We sell a range of rustic storage furniture to homes with no spare bedroom. Customers ask for a cabinet bed: a chest by day that one person turns into a queen guest bed at night.

1. It stands free, with no fixing to wall or floor, and stays steady at every step of opening.
2. Closed, it is at most 1,800 mm wide, 700 mm deep and 1,150 mm high, over all handles and fittings. Open, it reaches at most 2,350 mm from its back.
3. It stores and carries our tri-fold foam mattress: 1,524 × 2,032 × 152 mm open, 1,524 × 677 × 457 mm folded, 18 kg. The sleeping surface is 400 to 520 mm above the ground.
4. It carries two sleepers, 200 kg together. It also takes a 900 N knee anywhere on the deck, 1,000 N from someone sitting down on any edge, and 400 N from someone leaning on the head end.
5. One adult opens and closes it without tools, with at most 150 N of hand force.
6. It holds at least 45 litres of bedding, within reach when the bed is shut.
7. Each side has a bedside surface that reaches at least 170 mm beyond the cabinet and holds 4 kg.
8. One side has two earthed 125 V outlets (NEMA 5-15) and two USB-A ports, usable with the bed open or shut.
9. Closed, the top carries 25 kg anywhere.
10. It lives in heated homes, at 30 to 60% relative humidity, and must not jam or split with the seasons.
11. Closed, it looks like a chest with a pair of sliding barn doors, to match the range.
12. Without the mattress it weighs at most 150 kg, for delivery by two people.
13. We expect to sell 1,000 a year. The factory cost should be under US$700 without the mattress.

# The design

## How a 2 m bed comes out of a 0.7 m chest

The mattress needs 2,032 mm of deck, about three times the depth allowed. With 152 mm of foam, the deck must lie 248 to 368 mm above the ground.

| Layout, at the brief's limits | Result |
|---|---|
| One drop front | 700 mm of depth + (1,150 − 248) mm of front = 1,602 mm: too short |
| Three nested pull-out decks | 3 × 700 mm, less a 22 mm back, leaves 46 mm for two overlaps, and a step at each |
| Floor, drop front and a flip-over foot section | Long enough, with all three level |

I take the third. The front half of the chest (top leaf, two sides and slats) becomes the foot section, which then needs only cross rails and legs besides. The rear half stays as headboard and shelf. From headboard to foot the deck measures 552 + 766 + 716 = 2,034 mm.

The woodwork is 1,613 × 602 × 1,044 mm closed. The folded mattress stands between the back and the foot section's corner legs, with 3 mm to spare.

## Two hinge lines that land level

The front turns 90° on five bought cranked hinges. Their axis lies level with the floor's underside and 25 mm ahead of the front's inner face. The floor is 25 mm thick, so that face lands level with it, 304 mm above the ground.

The foot section turns 180° on six invisible hinges in the top's front seam. Its slats then come level, its sides become bed rails on four steel legs, and the top leaf hangs down as a cross beam. Two half-turn latches draw the side seams shut by up to 3 mm.

## What holds up the front

Folding legs on the front would show on the barn doors. Instead, the bedding drawer draws out two wheeled supports. The front's stiles land on the outer one and its top rail on the inner one. The foot section lands on the drawer's sides.

The drawer must travel 1,524 mm, and a full-extension slide opens by its own length. Three 508 mm slides in series would do, but only 494 mm is free between the drawer front and the base's back rail. I use four pairs of 381 mm. Twelve fixed castors take the weight; the slides only guide and pull.

The drawer earns its place under the foot rail. With 1,000 N at mid-span, the rail sags about 2.9 mm over the 1,014 mm between the drawer's sides, against 10 mm over the 1,548 mm between the foot section's sides (PL³/48EI, E = 12 GPa).

## A knee on the deck

- **Slats:** seven, 120 × 12 mm, with a bearer under their middle. The longer clear span is 311 mm: 0.203 × 900 × 311 / 2,880 mm³ = 20 MPa. Without the bearer, 900 × 625 / 4 / 2,880 = 49 MPa, too near the strength of knotty pine.
- **Front infills:** 12 mm plywood, 10 mm under the plank lines. A 100 mm wide knee patch gives 3P/2πt² × 3.1 = 13 MPa.
- **Front top rail:** 900 × 1,075 / 4 over about 11,000 mm³ = 22 MPa, roughly a quarter of the wood's strength.
- **Foot rail:** 1,000 × 1,014 / 4 over its weaker side, 17,700 mm³ = 14 MPa.

## Wood that moves, and the cost aim

Acacia suits the rustic range, but wide panels swell. The dowels or screws of any one joint therefore spread at most 170 mm across the grain, and each side seam has a 3 mm gap behind a cover strip.

The cost aim keeps acacia to show pieces, rails, and the runners and skirts of the supports. The drawer box, support panels and floor are plywood, and the slats are pine. It also rules out press tools: metal pieces are cut and bent from flat stock, and the hardware is bought. The mass limit favours a framed back with 9 mm panels; against solid 22 mm board this saves about 9 litres of wood.

| Pieces | Material | Process, and what it asks |
|---|---|---|
| Tops, sides, base ends, trays, drawer front | acacia, 18 to 25 mm | edge-glued, routed, edges bored in a jig; straight V-grooves |
| Rails, stiles, posts, ledge, support runners | acacia | crosscut, grooved, stub-tenoned; panel and tenon share one groove |
| Floor, infills, back panels, drawer box, support panels | plywood, 9 to 25 mm | sawn or routed; stock thicknesses |
| Slats, bearer, cleat | pine | crosscut and drilled |
| Legs, pulls, hangers | S235 steel, 3 and 2 mm | laser-cut, bent, powder coated; inner bends of one thickness or more |
| False door track | 6063-T6 aluminium | sawn from flat bar, drilled |

Hinges, slides, castors, latches, tray brackets, levellers, power module and mattress are bought.

## Trays, sockets and the closed top

A tray hangs at each end of the base and swings up on two self-locking brackets. Raised, it reaches 194 mm beyond the top. The power module sits in a blind recess in the right rear side, so wood remains between it and the mattress.

Three hollows, 11 mm deep, lighten the top leaf. Its rear edge rests on a ledge under the rear top, which shares any load on that edge.

## Order of assembly

1. Bolt the base together; fit levellers, first slides, posts and trays.
2. Build both supports; clip the outer one into the base.
3. Glue up floor, back, rear sides and rear top; fit ledge, module and front hinges; bolt this head to the base.
4. Build front and foot section, join them with the invisible hinges open, and fold them shut.
5. Screw this unit to the front hinges; fit the latches.
6. Clip in the inner support, the slide links and the drawer. Open the bed and put in the mattress.

## Check against the brief

| Need | Verdict |
|---|---|
| 1 Free-standing, steady | To be tested. As the foot section passes upright, its common centre with the front is an estimated 35 mm behind the inner support's front castors. Further over, it passes ahead of them: the pull on the front hinges and cabinet must be worked out |
| 2 Size | Met: 1,623 × 613 × 1,044 mm over latches and pulls (limit 1,800 × 700 × 1,150); 2,130 mm open (limit 2,350) |
| 3 Mattress | Met: 2,034 mm of deck for 2,032; surface at 456 mm, within 400 to 520 |
| 4 Loads | To be tested. The sums above hold, but the front's outer corners overhang the inner support and rely on stub tenons, the top strip and the foot hinges: these need a sum at 1,000 N, and steel corner plates if they fall short. For 400 N on the head end, the back's joints and tipping are still to be worked out |
| 5 Hand force | **Missed:** front and foot, about 35 kg, need 35 × 9.81 × 417 / 766 = 187 N at the edge |
| 6 Bedding | Met: 1,014 × 366 × 151 mm = 56 litres, against 45; the drawer opens under the shut front |
| 7 Bedside surface | Reach met, 194 mm against 170; 4 kg to be tested |
| 8 Power | Met: two NEMA 5-15 and two USB-A on the right rear side's outer face, clear open or shut |
| 9 Top load | To be tested; estimated sag 2.6 mm under 300 N at the seam |
| 10 Humidity | To be tested, once the sides' swelling from 30 to 60% is worked out against their 3 mm gap |
| 11 Look | Met: two framed bays with braces, track and hangers |
| 12 Mass | To be weighed; estimate up to 131 kg |
| 13 Cost | Not costed. Plywood, pine, untooled metal and stock hardware serve it; quotes for 1,000 a year must settle the US$700 |

These weak spots stay open:

- The infills lie 6 mm below their frame, and the hinge leaves stand 3.5 mm above the floor. The foam has to bridge both, and the 108 mm slat gaps; if a trial shows it can't, infills need packing and slats must move closer.
- Castors and legs have no height adjustment, so an uneven floor shows in the deck. Both need adjusters.
- The two halves of the top butt as the closing stop. When they swell, the front leans out slightly. A gap there, and a stop that doesn't swell, must replace this.

## A 35 kg front that can fall

The front has no counterbalance, to save cost: it must be held all the way down, and if it slips it can crush a foot or a child. Before release it needs a damped one, worked out together with the cabinet's balance, that takes more than (187 − 150) N × 0.766 m = 28 N·m as the front comes level, and lets it sink slowly when let go. The model still lacks this counterbalance, and the damper that the foot section needs, as it falls freely once past upright.

design.py (build123d, millimetres) builds the pieces and their assembly, and ends with product, the parts list, where each made piece names the folder of its shop programs. Its other words: bodies: what moves as one, the first standing still; joins: how the copies of a body hold; joints: a tree, each at 0 in the pose drawn; after: joints that move first; holds_by: the pair that keeps a setting, or hand, or load; lifts_off: kept on by its weight, or free to be pulled out; loose: taken away before the rest moves; stops: copies that meet at the end of a range; followers: pushed along until they touch; cables: drawn only; order: each copy with the way it comes from, and how far; show: about six seconds of the product at work; comes_out: pulls right out; flexes: a piece that bends as the hinge; pushed: stays until it is moved on; carries: the load of its use; yearly: how many are made in a year; spec: the ratings, loads, sizes and flows of such a product; turn: leaves its place by turning. Part 1 of 3:

FILE: design.py
"""Freestanding queen cabinet bed. The drawer draws two wheeled supports out; the front drops onto them, and the foot section flips out onto the drawer."""
from math import asin, cos, degrees, radians, sin, sqrt

from build123d import *


# Joinery
EASE, VEE = 1.5, 2  # chamfer round a show face; depth of a 90 degree plank line
PANEL_T, GROOVE_PLAY, GROOVE_D, TENON = 9, 0.2, 14, 13  # panels and stub tenons share one groove
DOWEL_D, DOWEL_L, DOWEL_IN_FACE = 8, 40, 13
SCREW_D, SCREW_CLEAR, PILOT = 4, 4.5, 2.8  # countersunk wood screws
PAN_L, PAN_CLEAR, PAN_PILOT = 19, 5.5, 3.4  # pan-head screws, 4.8
SMALL_PAN_L, SMALL_PILOT = 13, 2.5  # pan-head screws, 3.5
BOLT_L, BOLT_CLEAR, BARREL_HOLE, BARREL_IN = 60, 7, 10.2, 28  # M6 connector bolts in cross dowels
PASS = 2  # room between pieces that pass each other

# Top and sides
WIDTH, DEPTH, HEIGHT, TOP_T = 1613, 602, 1044, 20
TOP_Z, TOP_SEAM = HEIGHT - TOP_T, 8
SIDE_T, REAR_T, SIDE_IN, SIDE_Z = 18, 20, 774, 273
SIDE_H, REAR_OUT = TOP_Z - SIDE_Z, SIDE_IN + REAR_T
SIDE_FRONT, SIDE_SEAM, BACK_Y, PLANKS = -288, 2, 294, 4
SIDE_GAP = 3  # the sides swell into it, behind the cover strip
COVER_W, COVER_T, COVER_H = 30, 8, 695
LEAF_DOWELS, TOP_DOWELS, FLOOR_DOWELS = (-220, -120, -50), (80, 220), (130, 250)  # along the depth
HOLLOW, HOLLOW_D, HOLLOW_Y, HOLLOW_X = (484, 200, 12), 11, -110, (-514, 0, 514)  # recesses under the top leaf lighten the lift: length, width and corner radius
LEDGE_L, LEDGE_W, LEDGE_T, LEDGE_OUT, LEDGE_SCREWS = 1536, 40, 20, 15, (-700, -350, 0, 350, 700)  # the shut top leaf rests on it
LEDGE_Y, LEDGE_SCREW_Y = TOP_SEAM - LEDGE_OUT + LEDGE_W / 2, TOP_SEAM + (LEDGE_W - LEDGE_OUT) / 2

# Drop front, and the hinges under it
FRONT_W, FRONT_T, FRONT_Y, RECESS = 1536, 28, -255, 10  # FRONT_Y is its inner face
FACE_Y = FRONT_Y - FRONT_T
HINGE_L, KNUCKLE, HINGE_PIN, HINGE_PITCH, HINGE_IN = 52, 12, 5, 330, 3
HINGE_Y, HINGE_Z = FACE_Y + HINGE_IN, 279
HINGE_X = [k * HINGE_PITCH for k in range(-2, 3)]
LEAF_T, CRANK_R, SHORT_LEAF, SHORT_HOLES = 3.5, 2.5, 24, [(-17, 12), (0, 12), (17, 12)]
LONG_LEAF, LONG_HOLES = 94, [(-16, 84), (0, 52), (16, 84)]  # cranked over the floor's edge, on which it bears
FRONT_Z = HINGE_Z + KNUCKLE / 2
FRONT_H, STILE_W, CENTRE_W, LOW_RAIL_W, TOP_RAIL_W = TOP_Z - FRONT_Z, 78, 120, 90, 88
RAIL_L, BAY_H = FRONT_W - 2 * STILE_W, FRONT_H - LOW_RAIL_W - TOP_RAIL_W
BAY_W, BAY_Z = (RAIL_L - CENTRE_W) / 2, FRONT_Z + LOW_RAIL_W + BAY_H / 2
INFILL_ANGLE, INFILL_PITCH, INFILL_LINES = 44, 82, 10
INFILL_T = 12  # it is part of the deck
BRACE_NEAR, BRACE_FAR, BRACE_TIP, BRACE_HOLLOW, BRACE_T = 250, 350, 18, 15, RECESS - 1
STRIP_DOWELS, STILE_DOWEL = (-530, -265, -50, 50, 265, 530), 745

# Black metal trim
TRACK_W, TRACK_T, TRACK_R, TRACK_SCREWS, HANGER_X = 25, 3, 0.5, (-712, -400, 0, 400, 712), (-600, -200, 200, 600)
TRACK_Z = TOP_Z - TRACK_W / 2
STRAP_W, STRAP_T, BALL_D, NECK_AT, NECK_R, BEND_R = 26, 2, 27, 13, 5.5, 3
HANGER_L, HANGER_HOLES, JOGGLE_AT, JOGGLE_ANGLE = 52, 41.5, 20, 30  # from the middle of its round end
JOGGLE_FLAT = (TRACK_T - (2 * BEND_R + STRAP_T) * (1 - cos(radians(JOGGLE_ANGLE)))) / sin(radians(JOGGLE_ANGLE))
PULL_HOLES, BOW_R, BOW_ANGLE, BOW_FLAT = 110, 27, 75, 3
BOW_HALF = (BEND_R + BOW_R + STRAP_T) * sin(radians(BOW_ANGLE)) + BOW_FLAT * cos(radians(BOW_ANGLE))
FRONT_PULL_X, FRONT_PULL_Z, DRAWER_PULL_X = 27, 851, 312
LATCH_Y, LATCH_Z, LATCH_W, LATCH_T, CAM_R, STUD_AT, LEVER_L = -8, 996, 44, 3, 21.5, 15, 50
STUD_R, CAM_THROW = 2, 3  # the cam draws the seam shut by its throw
LATCH_HOLES, KEEPER_HOLES = [(-14, -14), (-14, 14)], [(30, 0), (44, 0)]  # from the cam's pivot

# Base and trays
BASE_D, BASE_Y, BASE_Z, BASE_IN, END_T = 544, 18, 12, 709, 25
BASE_H, BASE_OUT, BASE_FRONT = HINGE_Z - BASE_Z, BASE_IN + END_T, BASE_Y - BASE_D / 2
POST_W, POST_T, POST_H, TRAY_RAIL_T, ROUND = 49, 22, 247, 20, 2
POST_AT, POST_SCREWS, TRAY_RAIL_SCREWS = (BASE_D - POST_T) / 2, (50, 197), (-165, -60, 60, 165)
BASE_BACK_AT, BASE_BACK_H, BASE_BACK_T, BASE_BACK_BOLTS = 233, 180, 22, (65, 145)  # bolts from its top edge
FLOOR_BOLT_AT, LEVELLER_AT, LEVELLER_H, LEVELLER_STUD = 200, 225, 14, 30
NUT_PLATE_T, NUT_PLATE_HOLES, COLLAR_D, COLLAR_L = 2, 34, 12, 10
NOTCH, NOTCH_TOP = (64, 16, 5.5), LEVELLER_H + NUT_PLATE_T - BASE_Z  # length, height and corner radius of the cut for a nut plate
TRAY_H, TRAY_T, TRAY_GAP = 213, 18, 5
TRAY_L = BASE_D - 2 * (POST_T + TRAY_GAP)
PIVOT_IN = TRAY_RAIL_T / 2  # the trays turn about a line inside the rail, and rise flush with it
PIVOT_X, PIVOT_Z = BASE_OUT + POST_W - PIVOT_IN, BASE_Z + POST_H - PIVOT_IN
BRACKET_AT, BRACKET_W, BRACKET_T = 115, 60, 2
PLATE_HOLES = [(x, y) for x in (-23, 23) for y in (2, 28)]  # behind the pivot
ARM_HOLES = [(x, y) for x in (-23, 23) for y in (45, 130)]  # below the pivot
BRACKET_SLOT, BRACKET_SLOT_D, BRACKET_SLOT_AT = (12, 32, 3.5), 16, 29  # width, length and corner radius
CATCH_AT, CATCH_L, CATCH_R, NECK_W = (-30, -15), 22.8, 3, 20  # from the pivot
CATCH_SWING = 90 - degrees(asin((-CATCH_AT[0] - NECK_W - CATCH_R) / CATCH_L))
GRIP, GRIP_D = (120, 30, 8), 9  # finger recess behind the tray's lower edge: length, width and corner radius

# Floor and back
FLOOR_T = FRONT_Y - HINGE_Y  # level with the lowered front
DECK_Z, FLOOR_FRONT = HINGE_Z + FLOOR_T, BASE_FRONT + LEAF_T
BACK_T, BACK_RECESS, BACK_RAIL_W = 22, 7, 90
BACK_H, BACK_RAIL_L = TOP_Z - DECK_Z, 2 * (SIDE_IN - STILE_W)
BACK_BAY_W, BACK_BAY_H = (BACK_RAIL_L - BACK_RAIL_W) / 2, BACK_H - 2 * BACK_RAIL_W
BACK_MID_Y, BACK_MID_Z = BACK_Y - BACK_T / 2, DECK_Z + BACK_H / 2
BACK_RAIL_DOWELS, BACK_STILE_DOWELS = (-500, 0, 500), (-300, 0, 300)
POWER_Y, POWER_Z, POWER_W, POWER_H, POWER_R, POWER_HOLES = 195, 560, 44, 100, 6, 124
POWER_RECESS, POWER_IN, POWER_OUT = (POWER_W + 1, POWER_H + 1, POWER_R + 0.5), 14, 17  # wood stays between module and mattress
CORD_D, CORD_Y, CLIP_Z, CLIP_R, CLIP_T, CLIP_HOLE = 9.6, 277, 330, 5, 1.2, 13  # the cord runs down outside, behind the tray

# Foot section
FOOT_HINGE_X = [(k - 2.5) * 265 for k in range(6)]  # invisible hinges in the seam behind the top strip
FOOT_HINGE_Z, SEAM_GAP = HEIGHT + 1, 1  # the two show faces stay apart when it is open
MORTISE_W, MORTISES, FOOT_HINGE_HOLES = 13, [(60.5, 6), (32, 18.5)], (-23.5, 23.5)  # for a Soss 204: length and depth of each step
ARC_R, ARC_W, ARC_HALF, ARC_PLAY = 13.5, 5, 54, 1
SLATS, SLAT_W, SLAT_T, SLAT_GAP = 7, 120, 12, 108
SLAT_X = [(k - (SLATS - 1) / 2) * (SLAT_W + SLAT_GAP) for k in range(SLATS)]
FOOT_RAIL_Z, FOOT_RAIL_W, FOOT_RAIL_D, SLAT_SEAT, FOOT_RAIL_DOWELS = 329, 40, 64, 26, (26, 50)
FOOT_RAIL_MID, SLAT_Z = FOOT_RAIL_Z + FOOT_RAIL_W / 2, FOOT_RAIL_Z + FOOT_RAIL_W - SLAT_SEAT
SLAT_L, SLAT_SCREW_IN = TOP_Z - SLAT_Z, 16
BEARER_Z, BEARER_T = 670, 25  # under the middle of the slats; like the foot rail it rests on the drawer
CLEAT_W, CLEAT_D, CLEAT_SCREWS = 30, 25, (-740, -540, -300, -60, 60, 300, 540, 740)
LEG_W, LEG_T, LEG_L, LEG_Z, TOE, FELT_T = 70, 3, 132, 915, 15, 3
LEG_END = FRONT_Y + DECK_Z - FELT_T  # its felt is on the ground when the bed is open
CORNER_LEG_L, FLANGE, FLANGE_HOLES = LEG_END - FRONT_Y - FOOT_RAIL_D, 68, (38, 58)  # the flange lies under the foot rail
FLANGE_NECK = 48  # so far from its end it is no wider than that rail, to pass the drawer front
LEG_HOLES, CORNER_LEG_HOLES = [[(x, y) for x in (-62, 12 - length) for y in (-22, 22)] for length in (LEG_L, CORNER_LEG_L - 20)]
REBATE_Y, REBATE_Z, REBATE_D, REBATE_R = LEG_END + FELT_T + 3, 976, TOE - LEG_T + PASS, 8  # the toes stow in the rear sides

# Supports and drawer: four pairs of slides in series link base, outer support, inner support and drawer
SLIDE_L, SLIDE_H, SLIDE_T, SLIDE_STEEL, SLIDE_BALL = 381, 27, 12.7, 1.2, 2.6  # each opens by its length
SLIDE_HOLES, SLIDE_HOLE, WASHER_T = (-130, 130), 4.2, 1.2
BASE_SLIDE_Z, LINK_Z = 52, 22  # the last two pairs are riveted back to back, and pass under the hanging top leaf
SLOT_W, SLOT_SHIFT = 7, 10  # once the base is levelled, its slides are reset in these slots so that the castors stand
CASTOR_D, CASTOR_W, CASTOR_H, CASTOR_PLATE, CASTOR_HOLES, CASTOR_AT, CASTOR_IN = 50, 33, 71, 60, 42, 185, 34
RUNNER_W, RUNNER_T, RUNNER_SCREWS = 78, 30, (-130, 0, 130)
SKIRT_L, SKIRT_T, SKIRT_IN, SKIRT_SCREWS = 300, 26, 10, (-80, 80)
SUPPORT_L, SUPPORT_T, SUPPORT_Z, SUPPORT_SCREWS = 432, 18, CASTOR_H + RUNNER_T, (30, 140)  # screws above its lower edge
SUPPORT_H, SUPPORT_BACK = HINGE_Z - HINGE_IN - FELT_T - SUPPORT_Z, BASE_Y + BASE_BACK_AT - BASE_BACK_T / 2
RUNNER_L = SUPPORT_L + 2 * SUPPORT_T
STAGGER = SUPPORT_T + PASS  # each stage stands so far ahead of the one before
STAGE_Y = [SUPPORT_BACK - SUPPORT_L / 2 - k * STAGGER for k in range(5)]
OUTER_X = BASE_IN - SLIDE_T + SKIRT_IN  # under the front's stiles
INNER_X = OUTER_X - 2 * RUNNER_W - SLIDE_T  # under its top rail, between the hangers
OUTER_BACK, INNER_BACK = (OUTER_X, SUPPORT_H + FELT_T), (INNER_X + SUPPORT_T, SUPPORT_H - 3)  # half length and height; the inner passes under the hinges
DRAWER_W, DRAWER_H, DRAWER_T, DRAWER_Z, DRAWER_LINE = 1410, 257, 22, 141.5, 61  # DRAWER_Z is its middle
BOX_T, BOX_Z, BOX_Y, BOX_OUT = 15, 12, STAGE_Y[-1], INNER_X + SKIRT_IN - 2 * SLIDE_T
BOX_W, BOX_L, BOX_H = 2 * (BOX_OUT - BOX_T), 2 * (BOX_Y - BASE_FRONT), DECK_Z - FOOT_RAIL_D - BOX_Z  # BOX_W is inside
BOTTOM_T, BOTTOM_Z, BOTTOM_IN, BOTTOM_GROOVE_D, BOX_SCREWS = 18, CASTOR_H - BOX_Z, 6, 7, (40, 120, 200)
DRAWER_CASTOR_AT = [(s * (BOX_W / 2 - CASTOR_IN), t * (BOX_L / 2 - BOX_T - CASTOR_IN)) for s in (-1, 1) for t in (-1, 1)]
DRAWER_SCREWS = [(x, z) for x in (-450, 0, 450) for z in (-20, 60)]

# Queen tri-fold mattress, 1524 x 2032 x 152
MATTRESS_W, MATTRESS_L, MATTRESS_T = 1524, 677, 152  # one block
MATTRESS_Y = BACK_Y - BACK_T

UP, DOWN, FORE, AFT, LEFT, RIGHT = (0, 0, 1), (0, 0, -1), (0, -1, 0), (0, 1, 0), (-1, 0, 0), (1, 0, 0)
SIDES = (-1, 1)
ON, UNDER = (Align.CENTER, Align.CENTER, Align.MIN), (Align.CENTER, Align.CENTER, Align.MAX)
FACE_HOLE, EDGE_HOLE = DOWEL_IN_FACE + 1, DOWEL_L - DOWEL_IN_FACE + 1


def aim(points, way):
    """A place at each point, for a hole or fastener that runs along way."""
    return [Plane(point, z_dir=-Vector(way)).location for point in points]


def drill(points, way, d, depth=None):
    with Locations(*aim(points, way)):
        Hole(d / 2, depth)


def sink(points, way):
    """Through holes for countersunk wood screws."""
    with Locations(*aim(points, way)):
        CounterSinkHole(SCREW_CLEAR / 2, SCREW_D, counter_sink_angle=90)


def board(left, right, low, high, thick, eased=True):
    """A board on z = 0, eased round its upper face."""
    with Locations(((left + right) / 2, (low + high) / 2)):
        Box(right - left, high - low, thick, align=ON)
    if eased:
        chamfer(edges().group_by(Axis.Z)[-1], EASE)


def plank_lines(offsets, angle, z):
    """V-grooves across the face at z: at angle to x, and at these distances to the left of the origin."""
    with Locations(*[Rot(0, 0, angle) * Pos(0, offset, z) for offset in offsets]):
        Box(WIDTH, VEE * sqrt(2), VEE * sqrt(2), rotation=(45, 0, 0), mode=Mode.SUBTRACT)


def handed(part, side):
    """The right-hand piece, or its mirror image for the left."""
    return part if side > 0 else mirror(part, Plane.YZ)


def frame_member(length, width, thick, recess, panel, grooves, tenons=True):
    """A rail or stile along x, grooved for the panel on the given edges, with a stub tenon on each end."""
    with BuildPart() as member:
        board(-length / 2, length / 2, -width / 2, width / 2, thick)
        if tenons:
            with Locations((0, 0, thick - recess)):
                Box(length + 2 * TENON, width, panel, align=UNDER)
        with Locations(*[(0, edge * width / 2, thick - recess) for edge in grooves]):
            Box(WIDTH, 2 * GROOVE_D, panel + GROOVE_PLAY, align=UNDER, mode=Mode.SUBTRACT)
    return member.part


def hollow(places, size, z, depth):
    """Recesses with round corners, from the face at z; a negative depth goes down."""
    with BuildSketch(Plane.XY.offset(z)) as outlines:
        with Locations(*places):
            RectangleRounded(*size)
    extrude(outlines.sketch, amount=depth, mode=Mode.SUBTRACT)


def folded(plane, corners, thick, radius, width):
    """A flat strip whose middle runs through the corners, bent to an inner radius."""
    with BuildPart() as strip:
        with BuildSketch(plane):
            with BuildLine():
                FilletPolyline(*corners, radius=radius + thick / 2)
            trace(line_width=thick)
        extrude(amount=width / 2, both=True)
    return strip.part


# ---- Base
SLOTS = [(STAGE_Y[0] - BASE_Y + y, BASE_SLIDE_Z - SLOT_SHIFT / 2 - BASE_Z) for y in SLIDE_HOLES]


def make_base_end(side):
    """Edge-glued panel, its inner face on top."""
    with BuildPart() as end:
        board(-BASE_D / 2, BASE_D / 2, 0, BASE_H, END_T)
        with BuildSketch():
            with Locations(*SLOTS):
                SlotCenterToCenter(SLOT_SHIFT, SLOT_W, rotation=90)
        extrude(amount=END_T, mode=Mode.SUBTRACT)
        sink([(s * POST_AT, y, END_T) for s in SIDES for y in POST_SCREWS] + [(x, PIVOT_Z - BASE_Z, END_T) for x in TRAY_RAIL_SCREWS], DOWN)
        drill([(BASE_BACK_AT, BASE_H - y, END_T) for y in BASE_BACK_BOLTS], DOWN, BOLT_CLEAR)
        drill([(s * FLOOR_BOLT_AT, BASE_H - BARREL_IN, END_T) for s in SIDES], DOWN, BARREL_HOLE)
        drill([(s * FLOOR_BOLT_AT, BASE_H, END_T / 2) for s in SIDES], FORE, BOLT_CLEAR, BARREL_IN + 12)
        hollow([(s * LEVELLER_AT, NOTCH_TOP - NOTCH[1] / 2) for s in SIDES], NOTCH, 0, END_T)
        drill([(s * LEVELLER_AT, NOTCH_TOP, END_T / 2) for s in SIDES], AFT, COLLAR_D + 0.5, LEVELLER_STUD)
        drill([(s * LEVELLER_AT + t * NUT_PLATE_HOLES / 2, NOTCH_TOP, END_T / 2) for s in SIDES for t in SIDES], AFT, PILOT, 24)
    return handed(end.part, -side)


def make_base_back():
    with BuildPart() as rail:
        board(-BASE_IN, BASE_IN, -BASE_BACK_H, 0, BASE_BACK_T, eased=False)
        for s in SIDES:
            drill([(s * (BASE_IN - BARREL_IN), -y, BASE_BACK_T) for y in BASE_BACK_BOLTS], DOWN, BARREL_HOLE)
            drill([(s * BASE_IN, -y, BASE_BACK_T / 2) for y in BASE_BACK_BOLTS], (-s, 0, 0), BOLT_CLEAR, BARREL_IN + 12)
    return rail.part


def make_post():
    with BuildPart() as post:
        with BuildSketch():
            RectangleRounded(POST_W, POST_T, ROUND)
        extrude(amount=POST_H)
        drill([(-POST_W / 2, 0, z) for z in POST_SCREWS], RIGHT, PILOT, 26)
    return post.part


def make_tray_rail():
    """Its underside, with the slots for the brackets, is on top; y = 0 lies on the base end."""
    with BuildPart() as rail:
        board(POST_T - BASE_D / 2, BASE_D / 2 - POST_T, 0, POST_W, TRAY_RAIL_T)
        hollow([(s * BRACKET_AT, BRACKET_SLOT_AT) for s in SIDES], BRACKET_SLOT, TRAY_RAIL_T, -BRACKET_SLOT_D)
        drill([(x, 0, TRAY_RAIL_T / 2) for x in TRAY_RAIL_SCREWS], AFT, PILOT, 26)
        drill([(s * BRACKET_AT + x, POST_W - PIVOT_IN - y, TRAY_RAIL_T) for s in SIDES for x, y in PLATE_HOLES], DOWN, PILOT, 15)
    return rail.part


TRAY_LINES = [-k * TRAY_H / PLANKS for k in range(1, PLANKS)]


def make_tray():
    """Edge-glued panel, hanging from y = 0."""
    with BuildPart() as tray:
        board(-TRAY_L / 2, TRAY_L / 2, -TRAY_H, 0, TRAY_T)
        plank_lines(TRAY_LINES, 0, TRAY_T)
        hollow([(0, -TRAY_H)], GRIP, 0, GRIP_D)
        drill([(s * BRACKET_AT + x, PIVOT_IN + TRAY_GAP - y, 0) for s in SIDES for x, y in ARM_HOLES], UP, PILOT, 14.5)
    return tray.part


# ---- Head
FLOOR_BOLTS = [(s * (BASE_IN + END_T / 2), BASE_Y + t * FLOOR_BOLT_AT) for s in SIDES for t in SIDES]


def make_floor():
    with BuildPart() as floor:
        with BuildSketch():
            half = [(SIDE_IN - PASS, FLOOR_FRONT), (SIDE_IN - PASS, 0), (SIDE_IN, 2 * COVER_W), (SIDE_IN, BACK_Y)]
            Polygon(*half, *[(-x, y) for x, y in reversed(half)], align=None)
        extrude(amount=FLOOR_T)
        chamfer(floor.edges().group_by(Axis.Z)[-1], EASE)
        drill([(x, y, FLOOR_T) for x, y in FLOOR_BOLTS], DOWN, BOLT_CLEAR)
        drill([(x, BACK_MID_Y, FLOOR_T) for x in BACK_RAIL_DOWELS], DOWN, DOWEL_D, FACE_HOLE)
        drill([(at + x, HINGE_Y + y, FLOOR_T) for at in HINGE_X for x, y in LONG_HOLES], DOWN, PILOT, 22)
        for s in SIDES:
            drill([(s * SIDE_IN, y, FLOOR_T / 2) for y in FLOOR_DOWELS], (-s, 0, 0), DOWEL_D, EDGE_HOLE)
    return floor.part


def make_back_rail():
    with BuildPart() as rail:
        add(frame_member(BACK_RAIL_L, BACK_RAIL_W, BACK_T, BACK_RECESS, PANEL_T, [1]))
        drill([(x, -BACK_RAIL_W / 2, BACK_T / 2) for x in BACK_RAIL_DOWELS], AFT, DOWEL_D, EDGE_HOLE)
    return rail.part


def make_back_stile():
    with BuildPart() as stile:
        add(frame_member(BACK_H, STILE_W, BACK_T, BACK_RECESS, PANEL_T, [1], tenons=False))
        drill([(x, -STILE_W / 2, BACK_T / 2) for x in BACK_STILE_DOWELS], AFT, DOWEL_D, EDGE_HOLE)
    return stile.part


def make_back_muntin():
    return frame_member(BACK_BAY_H, BACK_RAIL_W, BACK_T, BACK_RECESS, PANEL_T, SIDES)


def make_back_panel():
    with BuildPart() as panel:
        Box(BACK_BAY_W + 2 * TENON, BACK_BAY_H + 2 * TENON, PANEL_T, align=ON)
    return panel.part


REAR_LINES = [-COVER_W - k * (BACK_Y - COVER_W) / PLANKS for k in range(1, PLANKS)]

REBATE = REBATE_Y + REBATE_R, REBATE_Z - SIDE_Z + REBATE_R, REBATE_R  # it runs out at the front and below
REBATE_AT = REBATE_Y - REBATE[0] / 2, REBATE[1] / 2 - REBATE_R

def make_rear_side(side):
    """Edge-glued panel. Its inner face is z = 0; the right one takes the power module."""
    with BuildPart() as panel:
        board(SIDE_SEAM + SIDE_GAP, BACK_Y, 0, SIDE_H, REAR_T)
        plank_lines(REAR_LINES, 90, REAR_T)
        hollow([REBATE_AT], REBATE, 0, REBATE_D)
        drill([(x, DECK_Z - FLOOR_T / 2 - SIDE_Z, 0) for x in FLOOR_DOWELS], UP, DOWEL_D, FACE_HOLE)
        drill([(BACK_MID_Y, BACK_MID_Z - SIDE_Z + y, 0) for y in BACK_STILE_DOWELS], UP, DOWEL_D, FACE_HOLE)
        drill([(x, SIDE_H, REAR_T / 2) for x in TOP_DOWELS], FORE, DOWEL_D, EDGE_HOLE)
        drill([(LATCH_Y + x, LATCH_Z - SIDE_Z + y, REAR_T) for x, y in KEEPER_HOLES], DOWN, PILOT, 14)
        if side > 0:
            hollow([(POWER_Y, POWER_Z - SIDE_Z)], POWER_RECESS, REAR_T, -POWER_IN - 0.5)
            drill([(POWER_Y, POWER_Z - SIDE_Z + s * POWER_HOLES / 2, REAR_T) for s in SIDES], DOWN, PILOT, 14)
            drill([(CORD_Y - CLIP_HOLE, CLIP_Z - SIDE_Z, REAR_T)], DOWN, SMALL_PILOT, SMALL_PAN_L)
    return handed(panel.part, side)


def make_cover_strip():
    """It hides the seam between the sides; its upper end is bevelled under the latch."""
    with BuildPart() as strip:
        with BuildSketch(Plane.YZ):
            Polygon((0, 0), (COVER_H, 0), (COVER_H - COVER_T, COVER_T), (0, COVER_T), align=None)
        extrude(amount=COVER_W / 2, both=True)
    return strip.part


def make_rear_top():
    """Edge-glued panel."""
    with BuildPart() as top:
        board(-WIDTH / 2, WIDTH / 2, TOP_SEAM, DEPTH / 2, TOP_T)
        chamfer(top.edges().group_by(Axis.Z)[0], EASE)
        drill([(s * (SIDE_IN + REAR_T / 2), y, 0) for s in SIDES for y in TOP_DOWELS], UP, DOWEL_D, FACE_HOLE)
        drill([(x, BACK_MID_Y, 0) for x in BACK_RAIL_DOWELS], UP, DOWEL_D, FACE_HOLE)
        drill([(x, LEDGE_SCREW_Y, 0) for x in LEDGE_SCREWS], UP, PILOT, 16)
    return top.part


def make_top_ledge():
    """It lies under the rear top's front edge, and stands out under the top leaf."""
    with BuildPart() as ledge:
        with BuildSketch(Plane.YZ):
            RectangleRounded(LEDGE_W, LEDGE_T, ROUND)
        extrude(amount=LEDGE_L / 2, both=True)
        sink([(x, LEDGE_SCREW_Y - LEDGE_Y, -LEDGE_T / 2) for x in LEDGE_SCREWS], UP)
    return ledge.part


# ---- Drop front
def make_front_low_rail():
    with BuildPart() as rail:
        add(frame_member(RAIL_L, LOW_RAIL_W, FRONT_T, RECESS, INFILL_T, [1]))
        drill([(at + x, -LOW_RAIL_W / 2, FRONT_Y - HINGE_Y - y) for at in HINGE_X for x, y in SHORT_HOLES], AFT, PILOT, 29)
    return rail.part


def make_front_top_rail():
    track = (TOP_RAIL_W - TRACK_W) / 2
    with BuildPart() as rail:
        add(frame_member(RAIL_L, TOP_RAIL_W, FRONT_T, RECESS, INFILL_T, [-1]))
        drill([(x, track, FRONT_T) for x in TRACK_SCREWS[1:-1] + HANGER_X], DOWN, PAN_PILOT, PAN_L)
        drill([(x, track - HANGER_HOLES, FRONT_T) for x in HANGER_X], DOWN, PAN_PILOT, PAN_L)
        drill([(x, TOP_RAIL_W / 2, FRONT_T / 2) for x in STRIP_DOWELS], FORE, DOWEL_D, EDGE_HOLE)
    return rail.part


def make_front_stile(side):
    with BuildPart() as stile:
        add(frame_member(FRONT_H, STILE_W, FRONT_T, RECESS, INFILL_T, [1], tenons=False))
        drill([((FRONT_H - TRACK_W) / 2, (FRONT_W - STILE_W) / 2 - TRACK_SCREWS[-1], FRONT_T)], DOWN, PAN_PILOT, PAN_L)
        drill([(FRONT_H / 2, (FRONT_W - STILE_W) / 2 - STILE_DOWEL, FRONT_T / 2)], LEFT, DOWEL_D, EDGE_HOLE)
    return handed(stile.part, side)


def make_centre_stile():
    """A plank line makes it look like the stiles of two doors."""
    with BuildPart() as stile:
        add(frame_member(BAY_H, CENTRE_W, FRONT_T, RECESS, INFILL_T, SIDES))
        plank_lines([0], 0, FRONT_T)
        drill([(FRONT_PULL_Z - BAY_Z + t * PULL_HOLES / 2, s * FRONT_PULL_X, FRONT_T) for s in SIDES for t in SIDES], DOWN, PAN_PILOT, PAN_L)
    return stile.part


INFILL_OFFSETS = [(k - (INFILL_LINES - 1) / 2) * INFILL_PITCH for k in range(INFILL_LINES)]


def make_infill(side):
    """Cut on the bias: the planks and the grain of the face veneer run along x."""
    with BuildPart() as infill:
        Box(BAY_W + 2 * TENON, BAY_H + 2 * TENON, INFILL_T, rotation=(0, 0, -side * INFILL_ANGLE), align=ON)
        plank_lines(INFILL_OFFSETS, 0, INFILL_T)
    return infill.part


def make_brace():
    """The origin is the corner of the frame that it spans; its inner edge is hollowed."""
    with BuildPart() as brace:
        with BuildSketch():
            with BuildLine():
                half = [Vector(p).rotate(Axis.Z, 45) for p in [(BRACE_FAR, BRACE_TIP), (BRACE_FAR, 0), (BRACE_NEAR, 0)]]
                edge = Polyline(*half, *[(-p.X, p.Y) for p in reversed(half)])
                ThreePointArc(edge @ 1, (0, half[0].Y - BRACE_HOLLOW), edge @ 0)
            make_face()
        extrude(amount=BRACE_T, dir=UP)
        chamfer(brace.edges().group_by(Axis.Z)[-1], EASE)
    return brace.part


def hinged_top(other_edge):
    """A length of the top, eased on both faces, from the hinge line at y = 0. The hinges are mortised into that edge."""
    way = 1 if other_edge > 0 else -1
    seam = way * SEAM_GAP / 2
    with BuildPart() as top:
        board(-WIDTH / 2, WIDTH / 2, *sorted([seam, other_edge]), TOP_T)
        chamfer(top.edges().group_by(Axis.Z)[0], EASE)
        for length, depth in MORTISES:
            with BuildSketch(Plane.XZ.offset(-seam)):
                with Locations(*[(x, TOP_T / 2) for x in FOOT_HINGE_X]):
                    SlotOverall(length, MORTISE_W)
            extrude(amount=-way * depth, mode=Mode.SUBTRACT)
        drill([(at + x, seam + way * MORTISES[0][1], TOP_T / 2) for at in FOOT_HINGE_X for x in FOOT_HINGE_HOLES], (0, way, 0), PILOT, 30)
    return top.part


def make_top_strip():
    with BuildPart() as strip:
        add(hinged_top(-DEPTH / 2 - FRONT_Y))
        drill([(x, -FRONT_T / 2, 0) for x in (-STILE_DOWEL, *STRIP_DOWELS, STILE_DOWEL)], UP, DOWEL_D, FACE_HOLE)
    return strip.part


def make_track():
    with BuildPart() as track:
        Box(FRONT_W, TRACK_W, TRACK_T, align=ON)
        fillet(track.edges().filter_by(Axis.X), TRACK_R)
        drill([(x, 0, TRACK_T) for x in TRACK_SCREWS + HANGER_X], DOWN, PAN_CLEAR)
    return track.part


def strap(holes, square_end=None):
    """A strap's outline along x: a necked round end at the first hole, and another at the last unless it ends square."""
    balls = [(holes[0], 1)] if square_end else [(holes[0], 1), (holes[-1], -1)]
    start, end = holes[0] + NECK_AT - 4, square_end or holes[-1] - NECK_AT + 4
    with BuildSketch() as outline:
        with Locations(((start + end) / 2, 0)):
            Rectangle(end - start, STRAP_W)
        with Locations(*[(x, 0) for x, _ in balls]):
            Circle(BALL_D / 2)
        with Locations(*[(x + way * NECK_AT, s * STRAP_W / 2) for x, way in balls for s in SIDES]):
            Circle(NECK_R, mode=Mode.SUBTRACT)
        fillet([v for v in outline.vertices() if abs(v.Y) > 1], 2)
        with Locations(*[(x, 0) for x in holes]):
            Circle(PAN_CLEAR / 2, mode=Mode.SUBTRACT)
    return outline.sketch


def formed(outline, start, moves):
    """The strap bent along x from start. A move is a straight length, or an inner radius and an angle."""
    with BuildPart() as part:
        with BuildSketch(Plane.XZ):
            with BuildLine():
                path = Line((start, STRAP_T / 2), (start + moves[0], STRAP_T / 2))
                for move in moves[1:]:
                    if isinstance(move, tuple):
                        path = JernArc(path @ 1, path % 1, move[0] + STRAP_T / 2, move[1])
                    else:
                        path = Line(path @ 1, path @ 1 + (path % 1) * move)
            trace(line_width=STRAP_T)
        extrude(amount=BALL_D, both=True)
        extrude(outline, amount=2 * BOW_R, both=True, mode=Mode.INTERSECT)
    return part.part


def make_hanger():
    """Joggled over the track."""
    return formed(strap([0, HANGER_HOLES], HANGER_L), -BALL_D, [BALL_D + JOGGLE_AT, (BEND_R, JOGGLE_ANGLE), JOGGLE_FLAT, (BEND_R, -JOGGLE_ANGLE), HANGER_L])


def make_pull():
    foot, heel = PULL_HOLES - BOW_HALF, (BEND_R, BOW_ANGLE)
    return formed(strap([-PULL_HOLES / 2, PULL_HOLES / 2]), -PULL_HOLES, [foot, heel, BOW_FLAT, (BOW_R, -2 * BOW_ANGLE), BOW_FLAT, heel, foot])


# ---- Foot section
def make_top_leaf():
    """Edge-glued panel."""
    with BuildPart() as leaf:
        add(hinged_top(TOP_SEAM - FRONT_Y))
        hollow([(x, HOLLOW_Y - FRONT_Y) for x in HOLLOW_X], HOLLOW, 0, HOLLOW_D)
        drill([(s * (SIDE_IN + SIDE_T / 2), y - FRONT_Y, 0) for s in SIDES for y in LEAF_DOWELS], UP, DOWEL_D, FACE_HOLE)
        drill([(x, SLAT_T + CLEAT_D / 2, 0) for x in CLEAT_SCREWS], UP, PILOT, 16)
    return leaf.part


FRONT_LINES = [-SIDE_FRONT - k * (SIDE_SEAM - SIDE_FRONT) / PLANKS for k in range(1, PLANKS)]
CROSS_DOWELS = [(FRONT_Y + y, z) for z in (FOOT_RAIL_MID, BEARER_Z) for y in FOOT_RAIL_DOWELS]
LEG_SCREWS = [(LEG_END + x, z + y) for z, holes in ((FOOT_RAIL_MID, CORNER_LEG_HOLES), (LEG_Z, LEG_HOLES)) for x, y in holes]


def make_front_side(side):
    """Edge-glued panel. Its inner face is z = 0."""
    with BuildPart() as panel:
        board(SIDE_FRONT, SIDE_SEAM, 0, SIDE_H, SIDE_T)
        plank_lines(FRONT_LINES, 90, SIDE_T)
        drill([(y, z - SIDE_Z, 0) for y, z in CROSS_DOWELS], UP, DOWEL_D, FACE_HOLE)
        drill([(y, z - SIDE_Z, 0) for y, z in LEG_SCREWS], UP, PILOT, 14)
        drill([(x, SIDE_H, SIDE_T / 2) for x in LEAF_DOWELS], FORE, DOWEL_D, EDGE_HOLE)
        drill([(LATCH_Y + x, LATCH_Z - SIDE_Z + y, SIDE_T) for x, y in LATCH_HOLES], DOWN, PILOT, 14)
    return handed(panel.part, side)


def make_foot_rail():
    """Rebated for the slats, which lie flush with its top."""
    with BuildPart() as rail:
        with BuildSketch(Plane.YZ):
            Polygon((0, -FOOT_RAIL_D), (FOOT_RAIL_W, -FOOT_RAIL_D), (FOOT_RAIL_W, -SLAT_T), (FOOT_RAIL_W - SLAT_SEAT, -SLAT_T), (FOOT_RAIL_W - SLAT_SEAT, 0), (0, 0), align=None)
        extrude(amount=SIDE_IN, both=True)
        drill([(x, FOOT_RAIL_W - SLAT_SEAT + SLAT_SCREW_IN, -SLAT_T) for x in SLAT_X], DOWN, PILOT, 19)
        drill([(s * (SIDE_IN - x), FOOT_RAIL_W / 2, -FOOT_RAIL_D) for s in SIDES for x in FLANGE_HOLES], UP, PILOT, 28)
        for s in SIDES:
            drill([(s * SIDE_IN, FOOT_RAIL_W / 2, -z) for z in FOOT_RAIL_DOWELS], (-s, 0, 0), DOWEL_D, EDGE_HOLE)
    return rail.part


def make_bearer():
    with BuildPart() as bearer:
        with Locations((0, 0, -SLAT_T)):
            Box(2 * SIDE_IN, BEARER_T, FOOT_RAIL_D - SLAT_T, align=UNDER)
        drill([(x, 0, -SLAT_T) for x in SLAT_X], DOWN, PILOT, 19)
        for s in SIDES:
            drill([(s * SIDE_IN, 0, -z) for z in FOOT_RAIL_DOWELS], (-s, 0, 0), DOWEL_D, EDGE_HOLE)
    return bearer.part


def make_slat_cleat():
    with BuildPart() as cleat:
        board(-SIDE_IN, SIDE_IN, -CLEAT_W, 0, CLEAT_D, eased=False)
        sink([(x, -CLEAT_W, CLEAT_D / 2) for x in CLEAT_SCREWS], AFT)
        drill([(x, -SLAT_SCREW_IN, CLEAT_D) for x in SLAT_X], DOWN, PILOT, 19)
    return cleat.part


SLAT_SCREWS = SLAT_Z + SLAT_SCREW_IN, BEARER_Z, TOP_Z - SLAT_SCREW_IN


def make_slat():
    with BuildPart() as slat:
        with BuildSketch(Plane.YZ):
            RectangleRounded(SLAT_W, SLAT_T, ROUND)
        extrude(amount=SLAT_L / 2, both=True)
        sink([(z - SLAT_Z - SLAT_L / 2, 0, SLAT_T / 2) for z in SLAT_SCREWS], DOWN)
    return slat.part


def make_leg(corner):
    """Its toe stands on x = 0 and turns under the side, which lies on z = LEG_T. The corner leg also ties that side to the foot rail."""
    mid, bend = LEG_T / 2, LEG_T / 2 - CORNER_LEG_L
    head = [(bend, LEG_T - FLANGE), (bend, mid)] if corner else [(-LEG_L, mid)]
    with BuildPart() as leg:
        add(folded(Plane.XZ, [*head, (-mid, mid), (-mid, TOE)], LEG_T, LEG_T, LEG_W))
        sink([(x, y, 0) for x, y in (CORNER_LEG_HOLES if corner else LEG_HOLES)], UP)
        if corner:
            with Locations(*[(bend, s * LEG_W / 2, LEG_T - FLANGE) for s in SIDES]):
                Box(2 * LEG_T, LEG_W - FOOT_RAIL_W, 2 * FLANGE_NECK, mode=Mode.SUBTRACT)
            sink([(bend + mid, 0, LEG_T - z) for z in FLANGE_HOLES], LEFT)
    return leg.part


# ---- Supports and drawer
def castor_holes(places, z):
    return [(x + a * CASTOR_HOLES / 2, y + b * CASTOR_HOLES / 2, z) for x, y in places for a in SIDES for b in SIDES]


def make_support_side():
    with BuildPart() as panel:
        board(-SUPPORT_L / 2, SUPPORT_L / 2, 0, SUPPORT_H, SUPPORT_T, eased=False)
        drill([(x, 0, SUPPORT_T / 2) for x in RUNNER_SCREWS], AFT, PILOT, 31)
        drill([(SUPPORT_L / 2, y, SUPPORT_T / 2) for y in SUPPORT_SCREWS], LEFT, PILOT, 33)
    return panel.part


def make_support_back(half, height):
    with BuildPart() as panel:
        board(-half, half, 0, height, SUPPORT_T, eased=False)
        sink([(s * (half - SUPPORT_T / 2), y, 0) for s in SIDES for y in SUPPORT_SCREWS], UP)
    return panel.part


def make_support_runner():
    """Its underside is on top. The support's side stands along y = 0, and the slide between the supports lies on the other edge."""
    with BuildPart() as runner:
        board(-RUNNER_L / 2, RUNNER_L / 2, 0, RUNNER_W, RUNNER_T, eased=False)
        drill(castor_holes([(t * CASTOR_AT, CASTOR_IN) for t in SIDES], RUNNER_T), DOWN, PAN_PILOT, PAN_L - 1)
        sink([(x, SUPPORT_T / 2, RUNNER_T) for x in RUNNER_SCREWS], DOWN)
        sink([(x, SKIRT_IN + SKIRT_T / 2, 0) for x in SKIRT_SCREWS], UP)
        drill([(x, RUNNER_W, RUNNER_T / 2) for x in SLIDE_HOLES], FORE, SMALL_PILOT, SMALL_PAN_L)
    return runner.part


def make_skirt(slide_z):
    """It hangs from a runner at y = 0, between the castors, and carries a slide on its upper face."""
    drop = CASTOR_H - slide_z
    with BuildPart() as skirt:
        board(-SKIRT_L / 2, SKIRT_L / 2, -drop - SLIDE_H / 2, 0, SKIRT_T, eased=False)
        drill([(x, 0, SKIRT_T / 2) for x in SKIRT_SCREWS], FORE, PILOT, 21)
        drill([(x, -drop, SKIRT_T) for x in SLIDE_HOLES], DOWN, SMALL_PILOT, SMALL_PAN_L)
    return skirt.part


def box_wall(length):
    """A wall of the drawer, its inner face on top, grooved for the bottom."""
    with BuildPart() as wall:
        board(-length / 2, length / 2, 0, BOX_H, BOX_T, eased=False)
        with Locations((0, BOTTOM_Z + (BOTTOM_T - GROOVE_PLAY) / 2, BOX_T)):
            Box(WIDTH, BOTTOM_T + GROOVE_PLAY, BOTTOM_GROOVE_D, align=UNDER, mode=Mode.SUBTRACT)
    return wall.part


def make_drawer_side():
    with BuildPart() as wall:
        add(box_wall(BOX_L))
        sink([(s * (BOX_L - BOX_T) / 2, y, 0) for s in SIDES for y in BOX_SCREWS], UP)
        drill([(x, LINK_Z - BOX_Z, 0) for x in SLIDE_HOLES], UP, SMALL_PILOT, SMALL_PAN_L - 0.5)
    return wall.part

def make_drawer_end(front):
    """The front one takes the screws of the drawer front."""
    with BuildPart() as wall:
        add(box_wall(BOX_W))
        for s in SIDES:
            drill([(s * BOX_W / 2, y, BOX_T / 2) for y in BOX_SCREWS], (-s, 0, 0), PILOT, 36)
        if front:
            sink([(x, DRAWER_Z - BOX_Z + y, BOX_T) for x, y in DRAWER_SCREWS], DOWN)
    return wall.part


def make_drawer_bottom():
    """It passes the load of the bed's foot from the walls to the castors."""
    with BuildPart() as bottom:
        Box(BOX_W + 2 * BOTTOM_IN, BOX_L - 2 * (BOX_T - BOTTOM_IN), BOTTOM_T, align=ON)
        drill(castor_holes(DRAWER_CASTOR_AT, 0), UP, PAN_PILOT, 15)
    return bottom.part


DRAWER_LINES = [-DRAWER_LINE, DRAWER_LINE]


def make_drawer_front():
    """Edge-glued panel."""
    with BuildPart() as front:
        board(-DRAWER_W / 2, DRAWER_W / 2, -DRAWER_H / 2, DRAWER_H / 2, DRAWER_T)
        plank_lines(DRAWER_LINES, 0, DRAWER_T)
        drill([(s * DRAWER_PULL_X + t * PULL_HOLES / 2, 0, DRAWER_T) for s in SIDES for t in SIDES], DOWN, PAN_PILOT, PAN_L - 1)
        drill([(x, y, 0) for x, y in DRAWER_SCREWS], UP, PILOT, 16)
    return front.part


# ---- Bought parts
def make_wood_screw(length):
    with BuildPart() as screw:
        with BuildSketch(Plane.XZ):
            r = SCREW_D / 2
            Polygon((0, 0), (0, -length), (r, 1.2 * SCREW_D - length), (r, -r), (SCREW_D, 0), align=None)
        revolve(axis=Axis.Z)
    return screw.part


def make_pan_screw(d, length, head_d, head_h, point):
    with BuildPart() as screw:
        Cylinder(head_d / 2, head_h, align=ON)
        fillet(screw.edges().sort_by(Axis.Z)[-1], head_h / 2)
        with Locations(Pos(0, 0, head_h), Pos(0, 0, head_h) * Rot(0, 0, 90)):
            Box(head_d / 2, 1, head_h / 2, align=UNDER, mode=Mode.SUBTRACT)
        Cylinder(d / 2, length, align=UNDER)
        chamfer(screw.edges().sort_by(Axis.Z)[0], point)
    return screw.part


def make_washer():
    with BuildPart() as washer:
        Cylinder(8, WASHER_T, align=ON)
        Hole(2.15)
    return washer.part


def make_lock_nut():
    with BuildPart() as nut:
        with BuildSketch():
            RegularPolygon(3.5, 6, major_radius=False)
        extrude(amount=3.2)
        Cylinder(3.2, 5, align=ON)
        Hole(2)
    return nut.part


def make_rivet():
    with BuildPart() as rivet:
        with BuildSketch(Plane.XZ):
            with BuildLine():
                head, grip = 2.4, 2 * SLIDE_STEEL
                Polyline((3.5, 0), (2, 0), (2, -grip), (3.5, -grip))
                TangentArc((0, head), (3.5, 0), tangent=RIGHT)
                TangentArc((0, -grip - head), (3.5, -grip), tangent=RIGHT)
                Line((0, head), (0, -grip - head))
            make_face()
        revolve(axis=Axis.Z)
    return rivet.part


def make_dowel():
    with BuildPart() as dowel:
        Cylinder(DOWEL_D / 2, DOWEL_L)
        chamfer(dowel.edges().filter_by(GeomType.CIRCLE), 1.5)
    return dowel.part


def make_connector_bolt():
    with BuildPart() as bolt:
        Cylinder(7.25, 2, align=ON)
        chamfer(bolt.edges().sort_by(Axis.Z)[-1], 0.9)
        Cylinder(3, BOLT_L, align=UNDER)
        with BuildSketch(Plane.XY.offset(2)):
            RegularPolygon(2, 6, major_radius=False)
        extrude(amount=-2.6, mode=Mode.SUBTRACT)
    return bolt.part


def make_cross_dowel():
    with BuildPart() as barrel:
        Cylinder(5, 18)
        drill([(0, 0, 0)], RIGHT, 6)
        with Locations((0, 0, 9)):
            Box(10, 1.5, 3, mode=Mode.SUBTRACT)
    return barrel.part


def make_nut_plate():
    """It spreads a leveller's load along the edge of the base end. Its collar, tapped M10, points to -z."""
    with BuildPart() as plate:
        Box(20, NUT_PLATE_HOLES + 16, NUT_PLATE_T, align=UNDER)
        Cylinder(COLLAR_D / 2, NUT_PLATE_T + COLLAR_L, align=UNDER)
        Hole(5)
        sink([(0, s * NUT_PLATE_HOLES / 2, 0) for s in SIDES], DOWN)
    return plate.part


def make_leveller():
    """M10, screwed right in."""
    with BuildPart() as foot:
        Cylinder(5, LEVELLER_STUD, align=UNDER)
        with BuildSketch():
            RegularPolygon(8.5, 6, major_radius=False)
        extrude(amount=LEVELLER_H)
        with Locations((0, 0, LEVELLER_H)):
            Cylinder(15, 5, align=UNDER)
    return foot.part


def make_hinge_leaf(fixed):
    """The pin runs along x and is tight in the long leaf. Holes in that leaf let the screws of the short one through."""
    pitch, low, high = HINGE_L / 5, (LEAF_T - KNUCKLE) / 2, FLOOR_T + LEAF_T / 2
    crank = FLOOR_FRONT - HINGE_Y - LEAF_T / 2
    with BuildPart() as leaf:
        if fixed:
            add(folded(Plane.YZ, [(0, low), (crank, low), (crank, high), (LONG_LEAF, high)], LEAF_T, CRANK_R, HINGE_L))
            sink([(x, y, FLOOR_T + LEAF_T) for x, y in LONG_HOLES], DOWN)
            drill([(x, y, 0) for x, y in SHORT_HOLES], DOWN, 2 * SCREW_D + 1)
        else:
            with Locations((0, SHORT_LEAF / 2, -low)):
                Box(HINGE_L, SHORT_LEAF, LEAF_T)
            sink([(x, y, KNUCKLE / 2 - LEAF_T) for x, y in SHORT_HOLES], UP)
        Cylinder(KNUCKLE / 2, HINGE_L, rotation=(0, 90, 0))
        with Locations(*[(k * pitch, 0, 0) for k in ((-1, 1) if fixed else (-2, 0, 2))]):
            Box(pitch + 0.2, KNUCKLE + 0.6, 2 * KNUCKLE, mode=Mode.SUBTRACT)
        Cylinder(HINGE_PIN / 2 + (0 if fixed else 0.05), HINGE_L, rotation=(0, 90, 0), mode=Mode.ADD if fixed else Mode.SUBTRACT)
    return leaf.part


def arc(start, end, width):
    """A piece of ring about the foot's hinge line, between two angles from straight down."""
    with BuildSketch(Plane.YZ) as ring:
        with BuildLine():
            CenterArc((0, 0), ARC_R, start - 90, end - start)
        trace(line_width=width)
    return ring.sketch


def make_concealed_half():
    """One half of an invisible hinge, which turns about x just above the top. Its screws are reached with the bed open."""
    middle = TOP_Z + TOP_T / 2 - FOOT_HINGE_Z
    with BuildPart() as half:
        for length, depth in MORTISES:
            with BuildSketch(Plane.XZ.offset(-SEAM_GAP / 2)):
                with Locations((0, middle)):
                    SlotOverall(length - 0.2, MORTISE_W - 0.2)
            extrude(amount=-depth)
        extrude(Pos(2.2, 0, 0) * arc(0, ARC_HALF + 14, ARC_W + 0.6), amount=9.4, dir=LEFT, mode=Mode.SUBTRACT)
        extrude(Pos(2.2, 0, 0) * arc(-ARC_HALF - 12, 10, ARC_W), amount=4.8, dir=RIGHT)
        extrude(Pos(2.2, 0, 0) * arc(-ARC_HALF - ARC_PLAY, ARC_HALF + ARC_PLAY, 2.7), amount=3, dir=RIGHT, mode=Mode.SUBTRACT)
        sink([(x, SEAM_GAP / 2, middle) for x in FOOT_HINGE_HOLES], AFT)
    return half.part


def make_concealed_link():
    with BuildPart() as link:
        extrude(arc(-ARC_HALF, ARC_HALF, ARC_W), amount=2.1, both=True)
        extrude(arc(90 - ARC_HALF, ARC_HALF, 2.5), amount=5, dir=RIGHT)
        extrude(arc(-ARC_HALF, ARC_HALF - 90, 2.5), amount=5, dir=LEFT)
    return link.part


def make_slide_rail(k):
    """The outer (0), middle (1) or inner (2) rail of a slide, which opens toward +x."""
    web, lip = [(0, SLIDE_T - 1.8), (4.6, SLIDE_T - 1.4), (SLIDE_T, 6.2)][k]
    height, way = SLIDE_H - 6 * k, 1 if lip > web else -1
    with BuildPart() as rail:  # the stops at both ends of its travel and the release catch lie inside
        with BuildSketch(Plane.YZ):
            with Locations((0, (web + lip) / 2)):
                Rectangle(height, abs(lip - web))
            with Locations((0, (web + lip) / 2 + way * SLIDE_STEEL)):
                Rectangle(height - 2 * SLIDE_STEEL, abs(lip - web), mode=Mode.SUBTRACT)
            with Locations(*[(s * (SLIDE_H - SLIDE_STEEL - across) / 2, 8.5) for across in (3, 9) for s in SIDES]):
                Circle(SLIDE_BALL / 2 + (0 if k == 1 else 0.05), mode=Mode.ADD if k == 1 else Mode.SUBTRACT)
        extrude(amount=SLIDE_L / 2, both=True)
        drill([(x + (1 if k == 2 else -1) * STAGGER / 2, 0, SLIDE_T) for x in SLIDE_HOLES], DOWN, 9 if k == 1 else SLIDE_HOLE)
    return rail.part


def make_bracket_plate():
    """Fixed part of a self-locking flap bracket, under the rail: x points outward, and the pins run along z."""
    under = -PIVOT_IN - BRACKET_T
    with BuildPart() as part:
        with BuildSketch():
            Polygon((-24, under), (-12, under), (0, -4), (0, 4), (-24, 4), align=None)
            Circle(4)
            with Locations((CATCH_AT[0], under)):
                Rectangle(10, 7, align=(Align.CENTER, Align.MAX))
        extrude(amount=4, both=True)
        with Locations((-16, under + BRACKET_T / 2)):
            Box(44, BRACKET_T, BRACKET_W)
        with Locations((-2, 0), (CATCH_AT[0], under - 20)):
            Box(40, 40, 4, mode=Mode.SUBTRACT)
        Cylinder(2, 8)
        with Locations(CATCH_AT):
            Cylinder(1.5, 8)
        sink([(-y, under, x) for x, y in PLATE_HOLES], AFT)
    return part.part


def make_bracket_catch():
    """A sprung pawl. It rides on the arm's neck and drops behind it when the tray is up; pulling its tab down lets the tray fall."""
    with BuildPart() as catch:
        with BuildSketch():
            with Locations((CATCH_L / 2, 0)):
                SlotCenterToCenter(CATCH_L, 2 * CATCH_R)
        extrude(amount=1.8, both=True)
        with Locations((CATCH_L - 8, 1 - CATCH_R)):
            Box(12, 2, 30)
        Hole(1.55)
    return Pos(*CATCH_AT) * Rot(0, 0, -CATCH_SWING) * catch.part


def make_bracket_arm():
    """Its cranked neck reaches round the rail."""
    back = PIVOT_IN - TRAY_T
    with BuildPart() as part:
        with BuildSketch():
            Polygon((0, 4), (-NECK_W, 4), (-NECK_W, -60), (-PIVOT_IN - 2, -140), (-PIVOT_IN, -140), (-PIVOT_IN, -4), (0, -4), align=None)
            Circle(4)
            Circle(2.05, mode=Mode.SUBTRACT)
        extrude(amount=1.8, both=True)
        with Locations((back - BRACKET_T / 2, -80)):
            Box(BRACKET_T, 120, BRACKET_W)
        sink([(back - BRACKET_T, -y, x) for x, y in ARM_HOLES], RIGHT)
    return part.part


def make_latch_base():
    """The cam's pivot is the origin; the keeper lies toward +x."""
    with BuildPart() as base:
        with BuildSketch():
            with Locations((-5.5, 0)):
                RectangleRounded(33, LATCH_W, 8)
        extrude(amount=LATCH_T)
        sink([(x, y, LATCH_T) for x, y in LATCH_HOLES], DOWN)
        Cylinder(7, 10, align=ON)
        Cylinder(3, 18, align=ON)
        with Locations((0, 0, 18)):
            Cylinder(5.5, 1.5, align=ON)
    return base.part


def make_latch_cam():
    """Shut: its rim lies behind the keeper's stud."""
    with BuildPart() as cam:
        with Locations((0, 0, 7)):
            Cylinder(CAM_R, 8, arc_size=180, rotation=(0, 0, -90), align=(Align.CENTER, Align.MIN, Align.MIN))
        chamfer(cam.edges().filter_by(GeomType.CIRCLE).sort_by(Axis.Z)[-1], 1.5)
        with Locations((-CAM_THROW, 0)):  # off centre, so that the rim leads in and draws the seam shut
            Cylinder(STUD_AT + STUD_R + CAM_THROW, 13, align=ON, mode=Mode.SUBTRACT)
        with BuildSketch(Plane.XY.offset(10)):
            Circle(10)
        extrude(amount=8)
        with BuildSketch(Plane.XY.offset(13)):
            Polygon((0, -8), (LEVER_L - 5, -5), (LEVER_L - 5, 5), (0, 8), align=None)
            with Locations((LEVER_L - 5, 0)):
                Circle(5)
        extrude(amount=5)
        Hole(3.05)
    return cam.part


def make_keeper():
    start, tip = SIDE_SEAM + SIDE_GAP - LATCH_Y, KEEPER_HOLES[-1][0] + 8
    with BuildPart() as keeper:
        with BuildSketch():
            Polygon((start, -LATCH_W / 2), (tip, -7), (tip, 7), (start, LATCH_W / 2), align=None)
            fillet(vertices(), 4)
        extrude(amount=LATCH_T)
        sink([(x, y, LATCH_T) for x, y in KEEPER_HOLES], DOWN)
        with Locations((STUD_AT, 0)):
            Cylinder(STUD_R, 9, align=ON)
    return keeper.part
